**Kick-off: three-tier dumbbell rack with weight plate storage posts**

Home gym owners keep dumbbells and plates on the floor, where they get tripped over. We want one free-standing rack for both, sold flat-packed. Plan on 20,000 a year at a factory cost of 60 euros, packed.

**What it holds**
- Three tiers of dumbbells, each with at least 800 mm of usable length. The dumbbells have 28 mm handles, 125 to 150 mm between the heads, and heads up to 150 mm across and 130 mm long.
- Four stacks of plates, two a side, each with at least 130 mm of room. Every stack must take both standard plates (25.4 mm hole) and Olympic plates (51 mm hole). The owner changes over without tools, and whatever makes the change must stay put when a 20 kg plate is drawn off. At least two stacks must take 450 mm plates.

**Loads**
- 227 kg (500 lb) in all, with up to 110 kg spread along any tier and 60 kg on any stack. No permanent set at 1.5 times these loads.
- A full tier may bow 5 mm at most.
- It must not tip on a level floor with only one tier full, or with only the two stacks on one side full.

**Size and place**
- At most 1,600 mm wide, 1,000 mm deep and 1,100 mm high, and at most 35 kg, so that two people can carry it.
- No piece may need a carton larger than 1,250 x 600 mm in plan.
- It lives in spare rooms and damp, unheated garages.

**Building it**
- The owner assembles it with no more than two tools, which we supply.
- We are a steel tube and sheet fabricator with our own paint line. Our saws take straight stock only, and a bent tube needs 100 mm of straight beyond the bend for the clamp. Plastic parts are made outside.

**Design reasoning**

### What the weights do to a rack

The brief sets the loads: 227 kg in all, 110 kg on a tier and 60 kg on a post. The legs are worst off with the two upper tiers full and the lowest empty, because nothing then sits low down to relieve the front legs. A rail is worst off at the back of a full tier. A post is taken with 60 kg of plates spread along it.

### One lean sets every slope

The tiers should tip toward the user, so that the handles are easy to see and take. With a vertical upright, every arm would droop and need an oblique joint. I lean the upright 20 degrees forward instead and set the arms square to it. One angle then slopes all three tiers, and the joints stay square.

The tiers stand almost above each other, with their middles 565 to 620 mm ahead of the rear feet. The front feet are 792 mm ahead, so every tier lies between the feet.

A second upright at the front of each side would stiffen the frame. In the same tube it adds about 1.8 m, or 6 kg, and takes a 31 kg rack past 35 kg.

The frame is 70 x 50 mm S235 tube with a 2 mm wall. A 3 mm wall would add about 8 kg and also break the limit. One section serves uprights, middle arms and stabilizers, which helps the cost. The upright bends over to form the top arm, and this saves a joint.

### Two rails instead of a shelf

A 2 mm sheet shelf 250 mm deep weighs 3.5 kg before any flange, against 2.2 kg for two rails. Over three tiers that uses up the mass limit. With rails the handle lies across the pair and the heads hang outside.

The rails are 15 x 30 x 2 mm tube on edge, 105 mm apart, so a pair measures 120 mm and fits between heads 125 mm apart. The dumbbell slides down until its rear head meets the rear rail, which therefore takes all the downhill load. With 110 kg spread along a tier, that rail carries 507 N square to the slope and 369 N along it. Over 904 mm this gives 53 + 60 = 113 MPa and a bow of 3.5 mm, with the ends taken as pins.

### A bracket the owner can slide on

Each rail end carries a U-bracket that straddles the arm, with one M10 bolt through ears and tube. If half a tier's load gathers at one end, 550 N acts 13.5 mm from where the upper ear rests on the tube's flat. On a 30 x 3 mm ear that is 165 MPa, or 248 MPa at 1.5 times. S235 would yield, so the brackets are S355.

### A front leg that comes off

A one-piece side frame would measure about 980 x 890 mm and miss the carton. So the stabilizer, which is bottom arm and front leg in one, bolts between two 3 mm cheeks welded to the upright.

With the two upper tiers full, each front foot pushes up with 2,158 N x 576/792/2 = 785 N. The foot is 583 mm ahead of the joint, which makes 457 N·m. Two cross bolts 100 mm apart carry 4.6 kN each from the moment and 0.4 kN of shear. That is 5.0 kN on two 2 mm walls, or 125 MPa of bearing. At half the pitch, the tube would yield at the rated load.

The bolts bear in close 10.5 mm holes, and the tube stops 1.5 mm short of the upright so that only the bolts place it. A third bolt, from below, clamps the tube to a lug hidden in its mouth.

### Two plate sizes on one post

Eight posts, four of each size, would cover both plate types but cost four more weldments. I use four 25 mm steel posts for standard plates, each with a pull-off polypropylene sleeve, 49 mm outside, for Olympic ones. The post passes through an outer wall, and an M10 bolt draws it against the inner one. At 600 N, 92.5 mm out, it sees 55.5 N·m / 770 mm³ = 72 MPa.

### How the shop makes it

- **Uprights and stabilizers** are mandrel bent at 150 mm radius, three times the tube's depth. The saws can't take bent tube, so the foot ends are milled to their mitre. Only 14 mm of straight stays below a stabilizer's bend, so it must be bent with the clamp's 100 mm and milled back. Holes are drilled afterwards in a jig.
- **Middle arms** are sawn, coped on the mill and drilled. Rails and posts are only sawn.
- **Cheeks, feet, end plates, brackets and lugs** are press work, which 40,000 to 240,000 of each a year will pay for. Both cheeks share one outline, and all four feet are the same.
- **Post inserts** are cold headed, and tapped after welding.
- **Sleeves** are injection moulded outside.
- **Weldments** are MIG welded in fixtures, then phosphated and powder coated. The feet have drain holes to let the wash out.

Bolts, washers, lock nuts, weld nuts and post caps are bought. All threads are M10, so a 6 mm key and a 17 mm spanner do everything.

### Order of assembly

The factory welds each upright with its arm, cheeks, lug, end plates and foot. It welds feet to stabilizers, brackets to rails and inserts to posts, coats them all, then presses in the post caps.

The owner slides each stabilizer between its cheeks and bolts it. The two lowest rails go on one frame, then the second frame goes on them. The other rails slide over the arm ends. Once the rack stands square, everything is tightened to 12 N·m. Posts and sleeves come last.

### Check against the brief

- **Strength at 1.5 times load:** to be tested, for the welds and sleeves above all. The sums give 170 MPa in a rail, 188 MPa at the cross bolts and 108 MPa in a post, against 235; 248 MPa in a bracket, against 355.
- **Bow of a full tier:** met, 3.5 of at most 5 mm.
- **Tier length:** met, 896 mm at worst for the 800 asked, between the lower posts' bolt heads.
- **Dumbbell size:** met. Heads of 150 mm leave 205 mm between tiers, and the longest clear the floor by about 15 mm.
- **Plate room:** met, 144 mm at worst, over 130, past the cross bolt heads.
- **Both plate types, no tools:** met by the sizes: about 25.1 mm, coated, in 25.4 mm, and 49 mm in 51 mm. The sleeve's hold against a 20 kg plate is to be tested once its ribs have crept; if it slips, it needs a catch.
- **450 mm plates:** met on the two upper posts. With them in place, the lower posts take plates up to about 195 mm across.
- **Tipping:** met. Each tier lies between the feet. With 120 kg on one side, the plates hang 66 mm outside the feet and make 8 kg·m, against 17 kg·m from the rack.
- **Size:** met, 1,427 x 890 x 979 mm within 1,600 x 1,000 x 1,100.
- **Mass:** met, 31 of 35 kg.
- **Carton:** met; the largest weldment is about 1,100 x 500 mm, and the carton may be 1,250 x 600.
- **Two tools:** met, key and spanner. Neither shows 12 N·m, so the key's length must suit that torque by hand.
- **Damp garages:** the coating is to be tested.
- **Cost:** not costed; this must be done against the 60 euros before release. One frame tube, shared press tools, one thread size and four posts instead of eight serve it.

Some weak spots stay open. A rail starts to yield at about 800 N in its middle (180 N·m x 4 / 0.904 m), so it is no step; it needs a warning label or a stiffer rail. There is no diagonal, so twelve bolted rail joints resist sway, which is still to be worked out. The stabilizer joint can settle by about 0.6 degrees when first loaded, which is why it is tightened with the rack standing, and this springs the lug and the tube wall close to their elastic limit. That stress needs a sum; a lug bolt further forward would lower it. The lower posts are 193 mm above the floor and suit small plates. Only friction holds the sleeves, and a load on one spot of a sleeve's mouth may mark it, though the brief allows no permanent set. If the test leaves a mark, the 2 mm wall there must grow.

design.py (build123d, millimetres) builds the pieces and their assembly, and ends with product, the parts list, where each made piece names the folder of its shop programs. Its other words: bodies: what moves as one, the first standing still; joins: how the copies of a body hold; joints: a tree, each at 0 in the pose drawn; loose: taken away before the rest moves; order: each copy with the way it comes from, and how far; show: about six seconds of the product at work; carries: the load of its use; yearly: how many are made in a year; spec: the ratings, loads, sizes and flows of such a product.

FILE: design.py
"""Three-tier dumbbell rack with four weight plate posts."""
from math import cos, radians, sin, tan

from build123d import *


# Side frame. Heights run up the leaning upright from its foot, reaches run forward from its axis.
SPAN = 980  # between the middles of the side frames
LEAN = 20  # of the upright; the tiers slope as much
TUBE_W, TUBE_H, TUBE_R = 70, 50, 12
WALL = 2  # of frame, rails and posts
BEND_R = 150
LOW, MID, TOP = 335, 700, 1055  # heights of the tiers
LOW_REACH, MID_REACH, TOP_REACH = 620, 452, 300  # where the straight of each tier ends
KNEE = 50  # the stabilizer's bend toward the floor
COPE = 8  # depth of the middle arm's saddle; its horns end in a land
END_T, END_STEP = 2, 1  # an end plate laps half the tube's wall, and its weld fills the step
FOOT_T, FOOT_DEPTH, FOOT_NARROW, FOOT_WIDE, FOOT_R = 5, 78, 90, 130, 10
FOOT_CROWN, FOOT_ARC = 15, 180  # the wide edge bows outward
DRAIN = 8  # in the feet, lets the wash out of the tubes before they are coated
PLAY = 0.6  # of a tube between a bracket's ears or between the cheeks, for coat and tolerances; the bolts draw it shut
BOLT_D, BOLT_PITCH, BOLT_HOLE = 10, 1.5, 11  # M10 in ISO 273 medium holes

# Cheeks and lug, from the point where the stabilizer's axis meets the upright's.
PLATE_T = 3  # cheeks, lug and brackets
CHEEK_EDGE = TUBE_H / 2 - TUBE_R  # the rear and lower edges follow the flats of the tubes
CHEEK_H, CHEEK_NOSE, CHEEK_RAKE = 150, 176, 20
CHEEK_ARC, CHEEK_NOSE_R, CHEEK_R = 175, 15, 5
FORK = TUBE_W + PLAY  # the weld fixture holds the cheeks this far apart, and their fillets bridge the gaps to the upright
CROSS_BOLTS, CROSS_HOLE = (50, 150), 10.5  # ISO 273 fine: these bolts carry the front leg by bearing in their holes
MOUTH_GAP = 1.5  # a stabilizer stops short of the upright, so that coat and weld scatter can't keep its cross holes out of line
MOUTH_REACH = TUBE_H / 2 + MOUTH_GAP
LUG_W, LUG_LEG, LUG_TONGUE, LUG_R = 40, 40, 40, 6
LUG_BOLT, LUG_HOLE = 50, 12  # ISO 273 coarse: as the cross bolts seat, the tube slides on the tongue and the tongue springs

# Rails
RAIL_W, RAIL_H, RAIL_R = 15, 30, 3
RAIL_PITCH, RAIL_INSET = 105, 30  # a pair is 120 wide, and fits between dumbbell heads that are 125 or more apart
BRACKET_W, BRACKET_R = 30, 10
BEAD_FOOT, BEAD_TOP, BEAD_R = 14, 6, 6.5  # a stiffening bead across each bend of a bracket: its widths and inside radius
VENT = 6  # lets the air out of a rail as it is welded shut
RAIL_L = SPAN - TUBE_W - 2 * PLATE_T
EAR_OUT, CHEEK_OUT = (TUBE_H + PLAY) / 2 + PLATE_T, FORK / 2 + PLATE_T

# Plate posts
POST_D, POST_L, POST_HOLE = 25, 225, 25.5  # takes standard plates with a 1 inch hole
POST_BORE = POST_D - 2 * WALL
UPPER_POST, LOWER_POST = (50, 55), (370, 0)  # reach, and height over the stabilizer's axis
INSERT_D, INSERT_L, INSERT_CHAMFER = 20.7, 14, 2
CAP_SPIGOT, CAP_WALL, CAP_FINS, CAP_FIN = 13, 1.6, 4, 1
SLEEVE_D, SLEEVE_L = 49, 185  # takes Olympic plates with a 51 mm hole
SLEEVE_WALL, SLEEVE_RIBS, SLEEVE_RIB_T = 2, 10, 1  # at the mouth
SLEEVE_MOUTH, SLEEVE_BORE = 25.9, 25.6  # between the ribs, at the mouth and in the dome
GRIP_D, GRIP_FROM = 24.9, 100  # two opposite pairs of ribs run parallel from this depth on, 0.24 tight on the coated post
LEAD_IN, LEAD_ANGLE = 1.5, 30  # on the ends of the ribs
DRAFT, RIB_DRAFT = 0.6, 0.5  # inside the sleeve

# Bought fasteners
LUG_BOLT_L, POST_BOLT_L, RAIL_BOLT_L, CROSS_BOLT_L = 16, 30, 75, 95  # the long ones pass their lock nuts by two pitches and more
HEAD_D, HEAD_H, HEAD_RIM, HEAD_FLAT = 17.5, 5.5, 0.8, 7.5  # ISO 7380 M10
SOCKET, SOCKET_DEPTH, TIP = 6, 3.5, 0.6
WASHER_D, WASHER_BORE, WASHER_T = 19, 10.5, 1.5
NUT_AF, NUT_H, NUT_HEX, NUT_CROWN, NUT_CROWN_R = 17, 10, 7.5, 16, 1.5  # DIN 985 M10
WELD_NUT_H, WELD_NUT_SEAT, WELD_NUT_PILOT, WELD_NUT_PILOT_H = 7, 12.5, 12.3, 1  # DIN 929 M10

CHEEK_CORNERS = [  # reach, height, radius
    (-CHEEK_EDGE, -CHEEK_EDGE, CHEEK_R),
    (CHEEK_NOSE, -CHEEK_EDGE, CHEEK_NOSE_R),
    (CHEEK_NOSE - CHEEK_H * tan(radians(CHEEK_RAKE)), CHEEK_H - CHEEK_EDGE, CHEEK_ARC),
    (-CHEEK_EDGE, CHEEK_H - CHEEK_EDGE, CHEEK_R),
]
FOOT_CORNERS = [
    (-FOOT_WIDE / 2, -FOOT_DEPTH / 2, FOOT_R),
    (0, -FOOT_DEPTH / 2 - FOOT_CROWN, FOOT_ARC),
    (FOOT_WIDE / 2, -FOOT_DEPTH / 2, FOOT_R),
    (FOOT_NARROW / 2, FOOT_DEPTH / 2, FOOT_R),
    (-FOOT_NARROW / 2, FOOT_DEPTH / 2, FOOT_R),
]

# The front leg, from the corner of the stabilizer's two straights down to its foot
FLOOR_UP = Vector(0, sin(radians(LEAN)), cos(radians(LEAN)))
LEG_WAY = Vector(0, -cos(radians(KNEE)), -sin(radians(KNEE)))
KNEE_TANGENT = BEND_R * tan(radians(KNEE / 2))
KNEE_AT = Vector(0, -LOW_REACH - KNEE_TANGENT, 0)
LEG_L = (KNEE_AT + (0, 0, LOW)).dot(FLOOR_UP) / -LEG_WAY.dot(FLOOR_UP)
LEG_END = KNEE_AT + LEG_WAY * LEG_L


def rail_reaches(reach):
    return reach - RAIL_INSET - RAIL_PITCH, reach - RAIL_INSET


def tube_section(plane):
    with BuildSketch(plane) as section:
        RectangleRounded(TUBE_W, TUBE_H, TUBE_R)
        offset(amount=-WALL, mode=Mode.SUBTRACT)
    return section.sketch


def outline(corners):
    with BuildSketch() as sketch:
        Polygon(*[(x, y) for x, y, _ in corners], align=None)
        for x, y, radius in corners:
            fillet(sketch.vertices().sort_by_distance((x, y, 0))[0], radius)
    return sketch.sketch


def make_upright():
    with BuildPart() as part:
        with BuildLine():
            FilletPolyline((0, 0, -TUBE_H), (0, 0, TOP), (0, -TOP_REACH, TOP), radius=BEND_R)
        sweep(tube_section(Plane.XY.offset(-TUBE_H)))
        split(bisect_by=Plane((0, 0, 0), z_dir=FLOOR_UP))
        with Locations(*[(0, -reach, TOP) for reach in rail_reaches(TOP_REACH)]):
            Hole(BOLT_HOLE / 2, TUBE_H)
    return part.part


def make_middle_arm():
    with BuildPart() as part:
        extrude(tube_section(Plane.XZ.offset(MID_REACH)), TUBE_H / 2 - COPE - MID_REACH)
        with BuildSketch():
            RectangleRounded(TUBE_W, TUBE_H, TUBE_R)
        extrude(amount=TUBE_H, both=True, mode=Mode.SUBTRACT)
        with Locations(*[(0, -reach) for reach in rail_reaches(MID_REACH)]):
            Hole(BOLT_HOLE / 2, TUBE_H)
    return part.part


def make_stabilizer(side):
    """The post enters the wall on the given side: -1 left, 1 right."""
    with BuildPart() as part:
        with BuildLine():
            FilletPolyline((0, -MOUTH_REACH, 0), KNEE_AT, LEG_END + LEG_WAY * TUBE_H, radius=BEND_R)
        sweep(tube_section(Plane.XZ.offset(MOUTH_REACH)))
        split(bisect_by=Plane(LEG_END, z_dir=FLOOR_UP))
        with Locations(*[(0, -reach) for reach in rail_reaches(LOW_REACH)]):
            Hole(BOLT_HOLE / 2, TUBE_H)
        with Locations((0, -LUG_BOLT, -TUBE_H / 2)):
            Hole(LUG_HOLE / 2, 2 * WALL)
        with BuildSketch(Plane.YZ):
            with Locations(*[(-reach, 0) for reach in CROSS_BOLTS]):
                Circle(CROSS_HOLE / 2)
            with Locations((-LOWER_POST[0], 0)):
                Circle(BOLT_HOLE / 2)
        extrude(amount=TUBE_W, both=True, mode=Mode.SUBTRACT)
        with BuildSketch(Plane.YZ), Locations((-LOWER_POST[0], 0)):
            Circle(POST_HOLE / 2)
        extrude(amount=side * TUBE_W, mode=Mode.SUBTRACT)
    return part.part


def make_left_stabilizer():
    return make_stabilizer(-1)


def make_right_stabilizer():
    return make_stabilizer(1)


def make_cheek(post_hole):
    with BuildPart() as part:
        extrude(outline(CHEEK_CORNERS), PLATE_T)
        with Locations(*[(reach, 0) for reach in CROSS_BOLTS]):
            Hole(CROSS_HOLE / 2)
        with Locations(UPPER_POST):
            Hole(post_hole / 2)
    return part.part


def make_outer_cheek():
    return make_cheek(POST_HOLE)


def make_inner_cheek():
    return make_cheek(BOLT_HOLE)


def make_foot():
    with BuildPart() as part:
        extrude(outline(FOOT_CORNERS), FOOT_T)
        Hole(DRAIN / 2)
    return part.part


def make_end_plate():
    with BuildPart() as part:
        with BuildSketch():
            RectangleRounded(TUBE_W, TUBE_H, TUBE_R)
            offset(amount=-END_STEP)
        extrude(amount=END_T)
    return part.part


def make_lug():
    """The leg lies on the upright. The stabilizer goes over the tongue low, and its bolt draws the lower wall up against it."""
    with BuildPart() as part:
        with BuildSketch(Plane.XZ):
            with BuildLine():
                middle = PLATE_T / 2
                FilletPolyline((middle, LUG_LEG), (middle, middle), (LUG_TONGUE, middle), radius=LUG_R + middle)
            trace(line_width=PLATE_T)
        extrude(amount=LUG_W / 2, both=True)
        ends = part.edges().filter_by(lambda edge: abs(edge.length - PLATE_T) < 0.01)
        fillet(ends.group_by(Axis.X)[-1] + ends.group_by(Axis.Z)[-1], LUG_R)
        with Locations((LUG_BOLT - TUBE_H / 2, 0)):
            Hole(WELD_NUT_SEAT / 2)
    return part.part


def make_rail():
    with BuildPart() as part:
        with BuildSketch(Plane.YZ):
            RectangleRounded(RAIL_W, RAIL_H, RAIL_R)
            offset(amount=-WALL, mode=Mode.SUBTRACT)
        extrude(amount=RAIL_L / 2, both=True)
    return part.part


def bracket_form(inset, width=BRACKET_W):
    """The solid within a bracket's outer face (inset 0) or inner face (inset PLATE_T)."""
    rows = [(width, BRACKET_R), (BEAD_FOOT, BRACKET_R), (BEAD_TOP, BEAD_R)]
    with BuildPart() as part:
        for across, radius in rows + [(-across, radius) for across, radius in reversed(rows)]:
            with BuildSketch(Plane.YZ.offset(across / 2)), Locations((0, TUBE_W)):
                RectangleRounded(2 * (EAR_OUT - inset), 2 * (TUBE_W - inset), radius + PLATE_T - inset)
        loft(ruled=True)
    return part.part


def make_bracket():
    """The web's outside is at z = 0 and the ears rise from it."""
    bolt = PLATE_T + TUBE_W / 2
    with BuildPart() as part:
        add(bracket_form(0))
        add(bracket_form(PLATE_T), mode=Mode.SUBTRACT)
        with BuildSketch(Plane.XZ):
            SlotCenterToCenter(2 * bolt, BRACKET_W, rotation=90)
            with Locations((0, bolt)):
                Circle(BOLT_HOLE / 2, mode=Mode.SUBTRACT)
        extrude(amount=TUBE_H, both=True, mode=Mode.INTERSECT)
        Hole(VENT / 2)
    return part.part


def make_post():
    with BuildPart() as part:
        with BuildSketch():
            Circle(POST_D / 2)
            Circle(POST_BORE / 2, mode=Mode.SUBTRACT)
        extrude(amount=POST_L)
    return part.part


def make_post_insert():
    with BuildPart() as part:
        with BuildSketch():
            Circle(INSERT_D / 2)
        extrude(amount=INSERT_L)
        chamfer(part.edges().filter_by(GeomType.CIRCLE), INSERT_CHAMFER)  # the weld lies in this groove, below the face that seats
        Hole(BOLT_D / 2)
    return part.part


def make_post_cap():
    """A domed tube plug with fins; its rim is flush with the post, and its dome centres the sleeve."""
    spigot = POST_BORE / 2 - CAP_FIN
    with BuildPart() as part:
        Sphere(POST_D / 2, arc_size1=0, align=None)
        with BuildSketch(Plane.XZ):
            Rectangle(spigot, CAP_SPIGOT, align=(Align.MIN, Align.MAX))
            with Locations((0, -CAP_SPIGOT / 2)), GridLocations(0, CAP_SPIGOT / CAP_FINS, 1, CAP_FINS):
                Rectangle(POST_BORE / 2, CAP_FIN, align=(Align.MIN, Align.CENTER))
        revolve()
        Cylinder(spigot - CAP_WALL, CAP_SPIGOT, align=(Align.CENTER, Align.CENTER, Align.MAX), mode=Mode.SUBTRACT)
        Sphere(spigot - CAP_WALL, arc_size1=0, align=None, mode=Mode.SUBTRACT)
    return part.part


def sleeve_rib(bore, depth):
    """After its lead-in the tip closes in to the bore at that depth, and runs on parallel."""
    tip = (SLEEVE_MOUTH / 2 + LEAD_IN, 0), (SLEEVE_MOUTH / 2, LEAD_IN / tan(radians(LEAD_ANGLE))), (bore / 2, depth), (bore / 2, SLEEVE_L)
    with BuildPart() as part:
        with BuildSketch(Plane.YZ):
            Trapezoid(SLEEVE_RIB_T + 2 * SLEEVE_L * tan(radians(RIB_DRAFT)), SLEEVE_L, 90 - RIB_DRAFT, rotation=180, align=(Align.CENTER, Align.MAX))
        extrude(amount=SLEEVE_D)
        with BuildSketch(Plane.XZ):
            Polygon(*tip, (SLEEVE_D / 2, SLEEVE_L), (SLEEVE_D / 2, 0), align=None)
        extrude(amount=SLEEVE_D, both=True, mode=Mode.INTERSECT)
    return part.part


def make_sleeve_core():
    """The room inside the sleeve: a drafted bore between ribs that bear on the post. Four of them grip it by springing the wall oval."""
    barrel, mouth = SLEEVE_L - SLEEVE_D / 2, SLEEVE_D / 2 - SLEEVE_WALL
    deep = mouth - barrel * tan(radians(DRAFT))
    plain, gripping = sleeve_rib(SLEEVE_BORE, barrel), sleeve_rib(GRIP_D, GRIP_FROM)
    with BuildPart() as part:
        with BuildSketch(Plane.XZ):
            with BuildLine():
                Polyline((0, barrel + deep), (0, 0), (mouth, 0), (deep, barrel))
                RadiusArc((deep, barrel), (0, barrel + deep), -deep)
            make_face()
        revolve()
        with PolarLocations(0, SLEEVE_RIBS):
            add(plain, mode=Mode.SUBTRACT)
        with PolarLocations(0, 2), Locations(Rot(), Rot(0, 0, 360 / SLEEVE_RIBS)):
            add(gripping, mode=Mode.SUBTRACT)
    return part.part


def make_sleeve_body():
    barrel = SLEEVE_L - SLEEVE_D / 2
    with BuildPart() as part:
        with BuildSketch(Plane.XZ):
            with BuildLine():
                Polyline((0, SLEEVE_L), (0, 0), (SLEEVE_D / 2, 0), (SLEEVE_D / 2, barrel))
                RadiusArc((SLEEVE_D / 2, barrel), (0, SLEEVE_L), -SLEEVE_D / 2)
            make_face()
        revolve()
    return part.part


def make_sleeve():
    with BuildPart() as part:
        add(make_sleeve_body())
        add(make_sleeve_core(), mode=Mode.SUBTRACT)
    return part.part


def make_bolt(length):
    with BuildPart() as part:
        with BuildSketch(Plane.XZ):
            with BuildLine():
                rim, crown = (HEAD_D / 2, HEAD_RIM), (HEAD_FLAT / 2, HEAD_H)
                Polyline(crown, (0, HEAD_H), (0, -length), (BOLT_D / 2, -length), (BOLT_D / 2, 0), (HEAD_D / 2, 0), rim)
                RadiusArc(rim, crown, -HEAD_D / 2)
            make_face()
        revolve()
        chamfer(part.faces().sort_by(Axis.Z)[0].edges(), TIP)
        with BuildSketch(Plane.XY.offset(HEAD_H)):
            RegularPolygon(SOCKET / 2, 6, major_radius=False)
        extrude(amount=-SOCKET_DEPTH, mode=Mode.SUBTRACT)
    return part.part


def make_washer():
    with BuildPart() as part:
        with BuildSketch():
            Circle(WASHER_D / 2)
            Circle(WASHER_BORE / 2, mode=Mode.SUBTRACT)
        extrude(amount=WASHER_T)
    return part.part


def make_lock_nut():
    with BuildPart() as part:
        with BuildSketch():
            RegularPolygon(NUT_AF / 2, 6, major_radius=False)
        extrude(amount=NUT_HEX)
        with BuildSketch():
            Circle(NUT_CROWN / 2)
        extrude(amount=NUT_H)
        fillet(part.edges().sort_by(Axis.Z)[-1], NUT_CROWN_R)
        Hole(BOLT_D / 2)
    return part.part


def make_weld_nut():
    with BuildPart() as part:
        with BuildSketch():
            RegularPolygon(NUT_AF / 2, 6, major_radius=False)
        extrude(amount=WELD_NUT_H)
        with BuildSketch():
            Circle(WELD_NUT_PILOT / 2)
        extrude(amount=-WELD_NUT_PILOT_H)
        Hole(BOLT_D / 2)
    return part.part


# Places. Sides are -1 (left) and 1 (right); "out" runs outward from the middle of a side frame.
SIDES = (-1, 1)
FRAME = Location((0, 0, FOOT_T), (LEAN, 0, 0))
TIERS = ((TOP, TOP_REACH), (MID, MID_REACH), (LOW, LOW_REACH))
RAILS = [(reach, height - PLAY / 2) for height, end in TIERS for reach in rail_reaches(end)]
FLIP = Rot(180, 0, 0)


def at(side, reach=0, height=0, out=0):
    return FRAME * Pos(side * (SPAN / 2 + out), -reach, height)


def outward(side, reach, height, out):
    return at(side, reach, LOW + height, out) * Rot(0, side * 90, 0)


def cheek_at(side, face):
    """On the upright's outer (1) or inner (-1) face."""
    return at(side, 0, LOW, face * (FORK + PLATE_T) / 2) * Plane((0, 0, 0), (0, -1, 0), (-1, 0, 0)).location * Pos(0, 0, -PLATE_T / 2)


# Each seat is the face under a washer, with z pointing away from the work.
POST_WALLS = ((UPPER_POST, FORK / 2, CHEEK_OUT), (LOWER_POST, TUBE_W / 2 - WALL, TUBE_W / 2))
POSTS = [outward(side, *place, -inside) for side in SIDES for place, inside, _ in POST_WALLS]
SLEEVES = [outward(side, *place, outside) for side in SIDES for place, _, outside in POST_WALLS]
POST_SEATS = [outward(side, *place, -outside) * FLIP for side in SIDES for place, _, outside in POST_WALLS]
CROSS_SEATS = [outward(side, reach, 0, CHEEK_OUT) for side in SIDES for reach in CROSS_BOLTS]
LUG_SEATS = [at(side, LUG_BOLT, LOW - TUBE_H / 2) * FLIP for side in SIDES]
RAIL_SEATS = [at(side, reach, height + EAR_OUT) for side in SIDES for reach, height in RAILS]
HEAD_SEATS = CROSS_SEATS + RAIL_SEATS + LUG_SEATS + POST_SEATS
NUT_SEATS = [seat * Pos(0, 0, -2 * CHEEK_OUT) * FLIP for seat in CROSS_SEATS] + [seat * Pos(0, 0, -2 * EAR_OUT) * FLIP for seat in RAIL_SEATS]
ON_WASHER = Pos(0, 0, WASHER_T)
LUG_HEIGHT = LOW - TUBE_H / 2 + WALL
FRONT_FOOT = at(0, -LEG_END.Y, LOW + LEG_END.Z).position.Y


# Names and steps for the order of assembly
def copies(name, *numbers):
    return [f"{name}-{n}" for n in numbers]


def put(names, way, travel):
    return {"put": names, "from": list(way), "travel": travel}


def made(name, material="mild steel S235", finish="dark grey paint"):
    return {name: {"folder": name.lower().replace(" ", "_"), "material": material, "finish": finish}}


def m10(end, start=0):
    return [{"male": False, "d": BOLT_D, "pitch": BOLT_PITCH, "from": [0, 0, start], "to": [0, 0, end]}]


UP, FORWARD = Vector(0, -FLOOR_UP.Y, FLOOR_UP.Z), Vector(0, -FLOOR_UP.Z, -FLOOR_UP.Y)
RIGHT, BELOW = Vector(1, 0, 0), Vector(0, 0, -1)
STABILIZERS = ("Left stabilizer-1", "Right stabilizer-1")
SIX = range(1, 7)


def bolting(bolts, seats, way, nuts=True):
    """Washers and bolts from one side, then washers and nuts from the other; seats count as the washers do."""
    steps = [put(copies("Washer", *seats), way, 20), put(bolts, way, 100)]
    if nuts:
        steps += [put(copies("Washer", *[len(HEAD_SEATS) + n for n in seats]), -way, 20), put(copies("Lock nut", *seats), -way, 20)]
    return steps


def side_frame(n, out):
    return {"group": f"side frame {n}", "steps": [
        {"group": f"lug {n}", "steps": [{"put": [f"Lug-{n}"]}, put([f"Weld nut-{n}"], UP, 40)]},
        {"group": f"stabilizer {n}", "steps": [{"put": [STABILIZERS[n - 1]]}, put([f"Foot-{n + 2}"], BELOW, 20)]},
        {"put": [f"Upright-{n}"]},
        put([f"Foot-{n}"], BELOW, 20),
        put([f"@lug {n}"], FORWARD, 50),
        put([f"Middle arm-{n}"], FORWARD, 50),
        put(copies("End plate", 2 * n - 1, 2 * n), FORWARD, 20),
        put([f"Outer cheek-{n}"], out, 30),
        put([f"Inner cheek-{n}"], -out, 30),
        put([f"@stabilizer {n}"], FORWARD, 180),  # both weldments are powder coated first
        *bolting(copies("Cross bolt", 2 * n - 1, 2 * n), (2 * n - 1, 2 * n), out),
        *bolting([f"Lug bolt-{n}"], [16 + n], -UP, nuts=False),
    ]}


def rail_weldment(n):
    return {"group": f"rail {n}", "steps": [{"put": [f"Rail-{n}"]}, put([f"Bracket-{n}"], -RIGHT, 20), put([f"Bracket-{n + 6}"], RIGHT, 20)]}


def fitting(group, way, travel, *bolts):
    """Puts a rail or a side frame in place, and at once the rail bolts that hold it."""
    return [put([group], way, travel), *bolting(copies("Rail bolt", *bolts), [len(CROSS_SEATS) + n for n in bolts], UP)]


def plate_post(n, out):
    return [
        {"group": f"post {n}", "steps": [{"put": [f"Post-{n}"]}, put([f"Post insert-{n}"], -out, 30), put([f"Post cap-{n}"], out, 30)]},
        put([f"@post {n}"], out, 100),
        *bolting([f"Post bolt-{n}"], [18 + n], -out, nuts=False),
        put([f"Sleeve-{n}"], out, SLEEVE_L),
    ]


POST_WAYS = {1: -RIGHT, 2: -RIGHT, 3: RIGHT, 4: RIGHT}

if __name__ == "__main__":
    upright, middle_arm, end_plate, foot = make_upright(), make_middle_arm(), make_end_plate(), make_foot()
    outer_cheek, inner_cheek, lug, weld_nut = make_outer_cheek(), make_inner_cheek(), make_lug(), make_weld_nut()
    rail, bracket, washer, lock_nut = make_rail(), make_bracket(), make_washer(), make_lock_nut()
    post, post_insert, post_cap, sleeve = make_post(), make_post_insert(), make_post_cap(), make_sleeve()
    lug_bolt, post_bolt, rail_bolt, cross_bolt = (make_bolt(length) for length in (LUG_BOLT_L, POST_BOLT_L, RAIL_BOLT_L, CROSS_BOLT_L))
    assembly = Compound(children=[
        *[at(side) * upright for side in SIDES],  # Upright
        *[at(side, 0, MID) * middle_arm for side in SIDES],  # Middle arm
        *[at(side, reach, height) * Rot(90, 0, 0) * end_plate for side in SIDES for height, reach in TIERS[:2]],  # End plate
        *[cheek_at(side, 1) * outer_cheek for side in SIDES],  # Outer cheek
        *[cheek_at(side, -1) * inner_cheek for side in SIDES],  # Inner cheek
        *[at(side, TUBE_H / 2, LUG_HEIGHT) * Rot(0, 0, -90) * lug for side in SIDES],  # Lug
        *[at(side, LUG_BOLT, LUG_HEIGHT + PLATE_T) * weld_nut for side in SIDES],  # Weld nut
        at(-1, 0, LOW) * make_left_stabilizer(),  # Left stabilizer-1
        at(1, 0, LOW) * make_right_stabilizer(),  # Right stabilizer-1
        *[Location((side * SPAN / 2, y, 0), (0, 0, turn)) * foot for y, turn in ((0, 180), (FRONT_FOOT, 0)) for side in SIDES],  # Foot
        *[at(0, reach, height) * rail for reach, height in RAILS],  # Rail
        *[at(side, reach, height, -TUBE_W / 2 - PLATE_T) * Rot(0, side * 90, 90) * bracket for side in SIDES for reach, height in RAILS],  # Bracket
        *[place * post for place in POSTS],  # Post
        *[place * post_insert for place in POSTS],  # Post insert
        *[place * Pos(0, 0, POST_L) * post_cap for place in POSTS],  # Post cap
        *[place * sleeve for place in SLEEVES],  # Sleeve
        *[seat * ON_WASHER * cross_bolt for seat in CROSS_SEATS],  # Cross bolt
        *[seat * ON_WASHER * rail_bolt for seat in RAIL_SEATS],  # Rail bolt
        *[seat * ON_WASHER * lug_bolt for seat in LUG_SEATS],  # Lug bolt
        *[seat * ON_WASHER * post_bolt for seat in POST_SEATS],  # Post bolt
        *[seat * washer for seat in HEAD_SEATS + NUT_SEATS],  # Washer
        *[seat * ON_WASHER * lock_nut for seat in NUT_SEATS],  # Lock nut
    ])

product = {
    "name": "Three-tier dumbbell rack with weight plate posts",
    "yearly": 20000,
    "pieces": {
        **made("Upright"), **made("Middle arm"), **made("Left stabilizer"), **made("Right stabilizer"),
        **made("Outer cheek"), **made("Inner cheek"), **made("Foot"), **made("End plate"),
        **made("Rail"), **made("Post"), **made("Bracket", "structural steel S355"), **made("Lug", "structural steel S355"),
        "Post insert": {"folder": "post_insert", "material": "cold-heading steel C10C", "finish": "dark grey paint", "threads": m10(INSERT_L)},
        **made("Sleeve", "PP", "black plastic"),
        "Post cap": {"bought": "domed tube end plug for tube dia. 25 x 1-2.5", "material": "polyethylene", "finish": "black plastic", "grams": 4},
        "Lug bolt": {"bought": f"ISO7380 M10x{LUG_BOLT_L}"},
        "Post bolt": {"bought": f"ISO7380 M10x{POST_BOLT_L}"},
        "Rail bolt": {"bought": f"ISO7380 M10x{RAIL_BOLT_L}"},  # 12 N m, which the hollow tube bears; the nut locks itself
        "Cross bolt": {"bought": f"ISO7380 M10x{CROSS_BOLT_L}"},  # likewise, once the rack stands and its weight has seated them
        "Washer": {"bought": "plain washer for M10, 10.5 x 19 x 1.5", "material": "steel", "finish": "zinc steel", "grams": 2.3},
        "Lock nut": {"bought": "nylon-insert lock nut DIN 985 M10", "material": "steel", "finish": "zinc steel", "grams": 11, "threads": m10(NUT_H)},
        "Weld nut": {"bought": "hexagon weld nut DIN 929 M10", "material": "steel", "finish": "dark grey paint", "grams": 10, "threads": m10(WELD_NUT_H, -WELD_NUT_PILOT_H)},
    },
    "bodies": {"frame": ["Upright-1"], **{f"sleeve {n}": [f"Sleeve-{n}"] for n in POST_WAYS}},
    "joins": [  # MIG welds, and projection welds at the weld nuts; the beads are not drawn
        *[[f"{name}-{n}", f"Upright-{n}", "weld"] for n in (1, 2) for name in ("Foot", "Lug", "Middle arm", "Outer cheek", "Inner cheek")],
        *[[f"End plate-{2 * n - 1}", f"Upright-{n}", "weld"] for n in (1, 2)],
        *[[f"End plate-{2 * n}", f"Middle arm-{n}", "weld"] for n in (1, 2)],
        *[[f"Weld nut-{n}", f"Lug-{n}", "weld"] for n in (1, 2)],
        *[[f"Foot-{n + 2}", STABILIZERS[n - 1], "weld"] for n in (1, 2)],
        *[[bracket, f"Rail-{n}", "weld"] for n in SIX for bracket in copies("Bracket", n, n + 6)],
        *[[f"Post insert-{n}", f"Post-{n}", "weld"] for n in POST_WAYS],
        *[[f"Post cap-{n}", f"Post-{n}", "press"] for n in POST_WAYS],  # after coating; the oversize fins are drawn at the bore's size
    ],
    "joints": [  # a sleeve sticks by its gripping ribs, and is pulled off to hang standard plates on the bare post
        {"name": f"sleeve {n}", "type": "slide", "on": "frame", "moves": f"sleeve {n}", "at": list(SLEEVES[n - 1].position), "axis": list(out), "range": [0, SLEEVE_L], "loose": True}
        for n, out in POST_WAYS.items()
    ],
    "order": [
        side_frame(1, -RIGHT), side_frame(2, RIGHT), *[rail_weldment(n) for n in SIX],
        {"put": ["@side frame 1"]},
        *fitting("@rail 5", RIGHT, 80, 5), *fitting("@rail 6", RIGHT, 80, 6), *fitting("@side frame 2", RIGHT, 80, 11, 12),
        *[step for n in (3, 4, 1, 2) for step in fitting(f"@rail {n}", FORWARD, 200, n, n + 6)],  # over the ends of the arms
        *[step for n, out in POST_WAYS.items() for step in plate_post(n, out)],
    ],
    "show": [
        {"move": {"sleeve 1": SLEEVE_L, "sleeve 3": SLEEVE_L}, "seconds": 1.5},
        {"move": {"sleeve 2": SLEEVE_L, "sleeve 4": SLEEVE_L}, "seconds": 1.5},
        {"move": {f"sleeve {n}": 0 for n in POST_WAYS}, "seconds": 2.5},
    ],
    "carries": [{"on": copies("Rail", *SIX), "newtons": 2230}],  # the whole rack is rated 227 kg; all of it on the rails is the worst case for the legs
    "spec": {
        "size": [1427, 890, 979],
        "loads": [  # the most of those 227 kg in one place: a rail's half of a tier of 110 kg, or 60 kg of plates on a post
            {"on": "Rail-4", "newtons": 550, "way": list(BELOW)},
            {"on": "Sleeve-2", "newtons": 600, "way": list(BELOW), "at": list((SLEEVES[1] * Pos(0, 0, SLEEVE_L / 2)).position + Vector(0, 0, SLEEVE_D / 2))},
        ],
    },
}
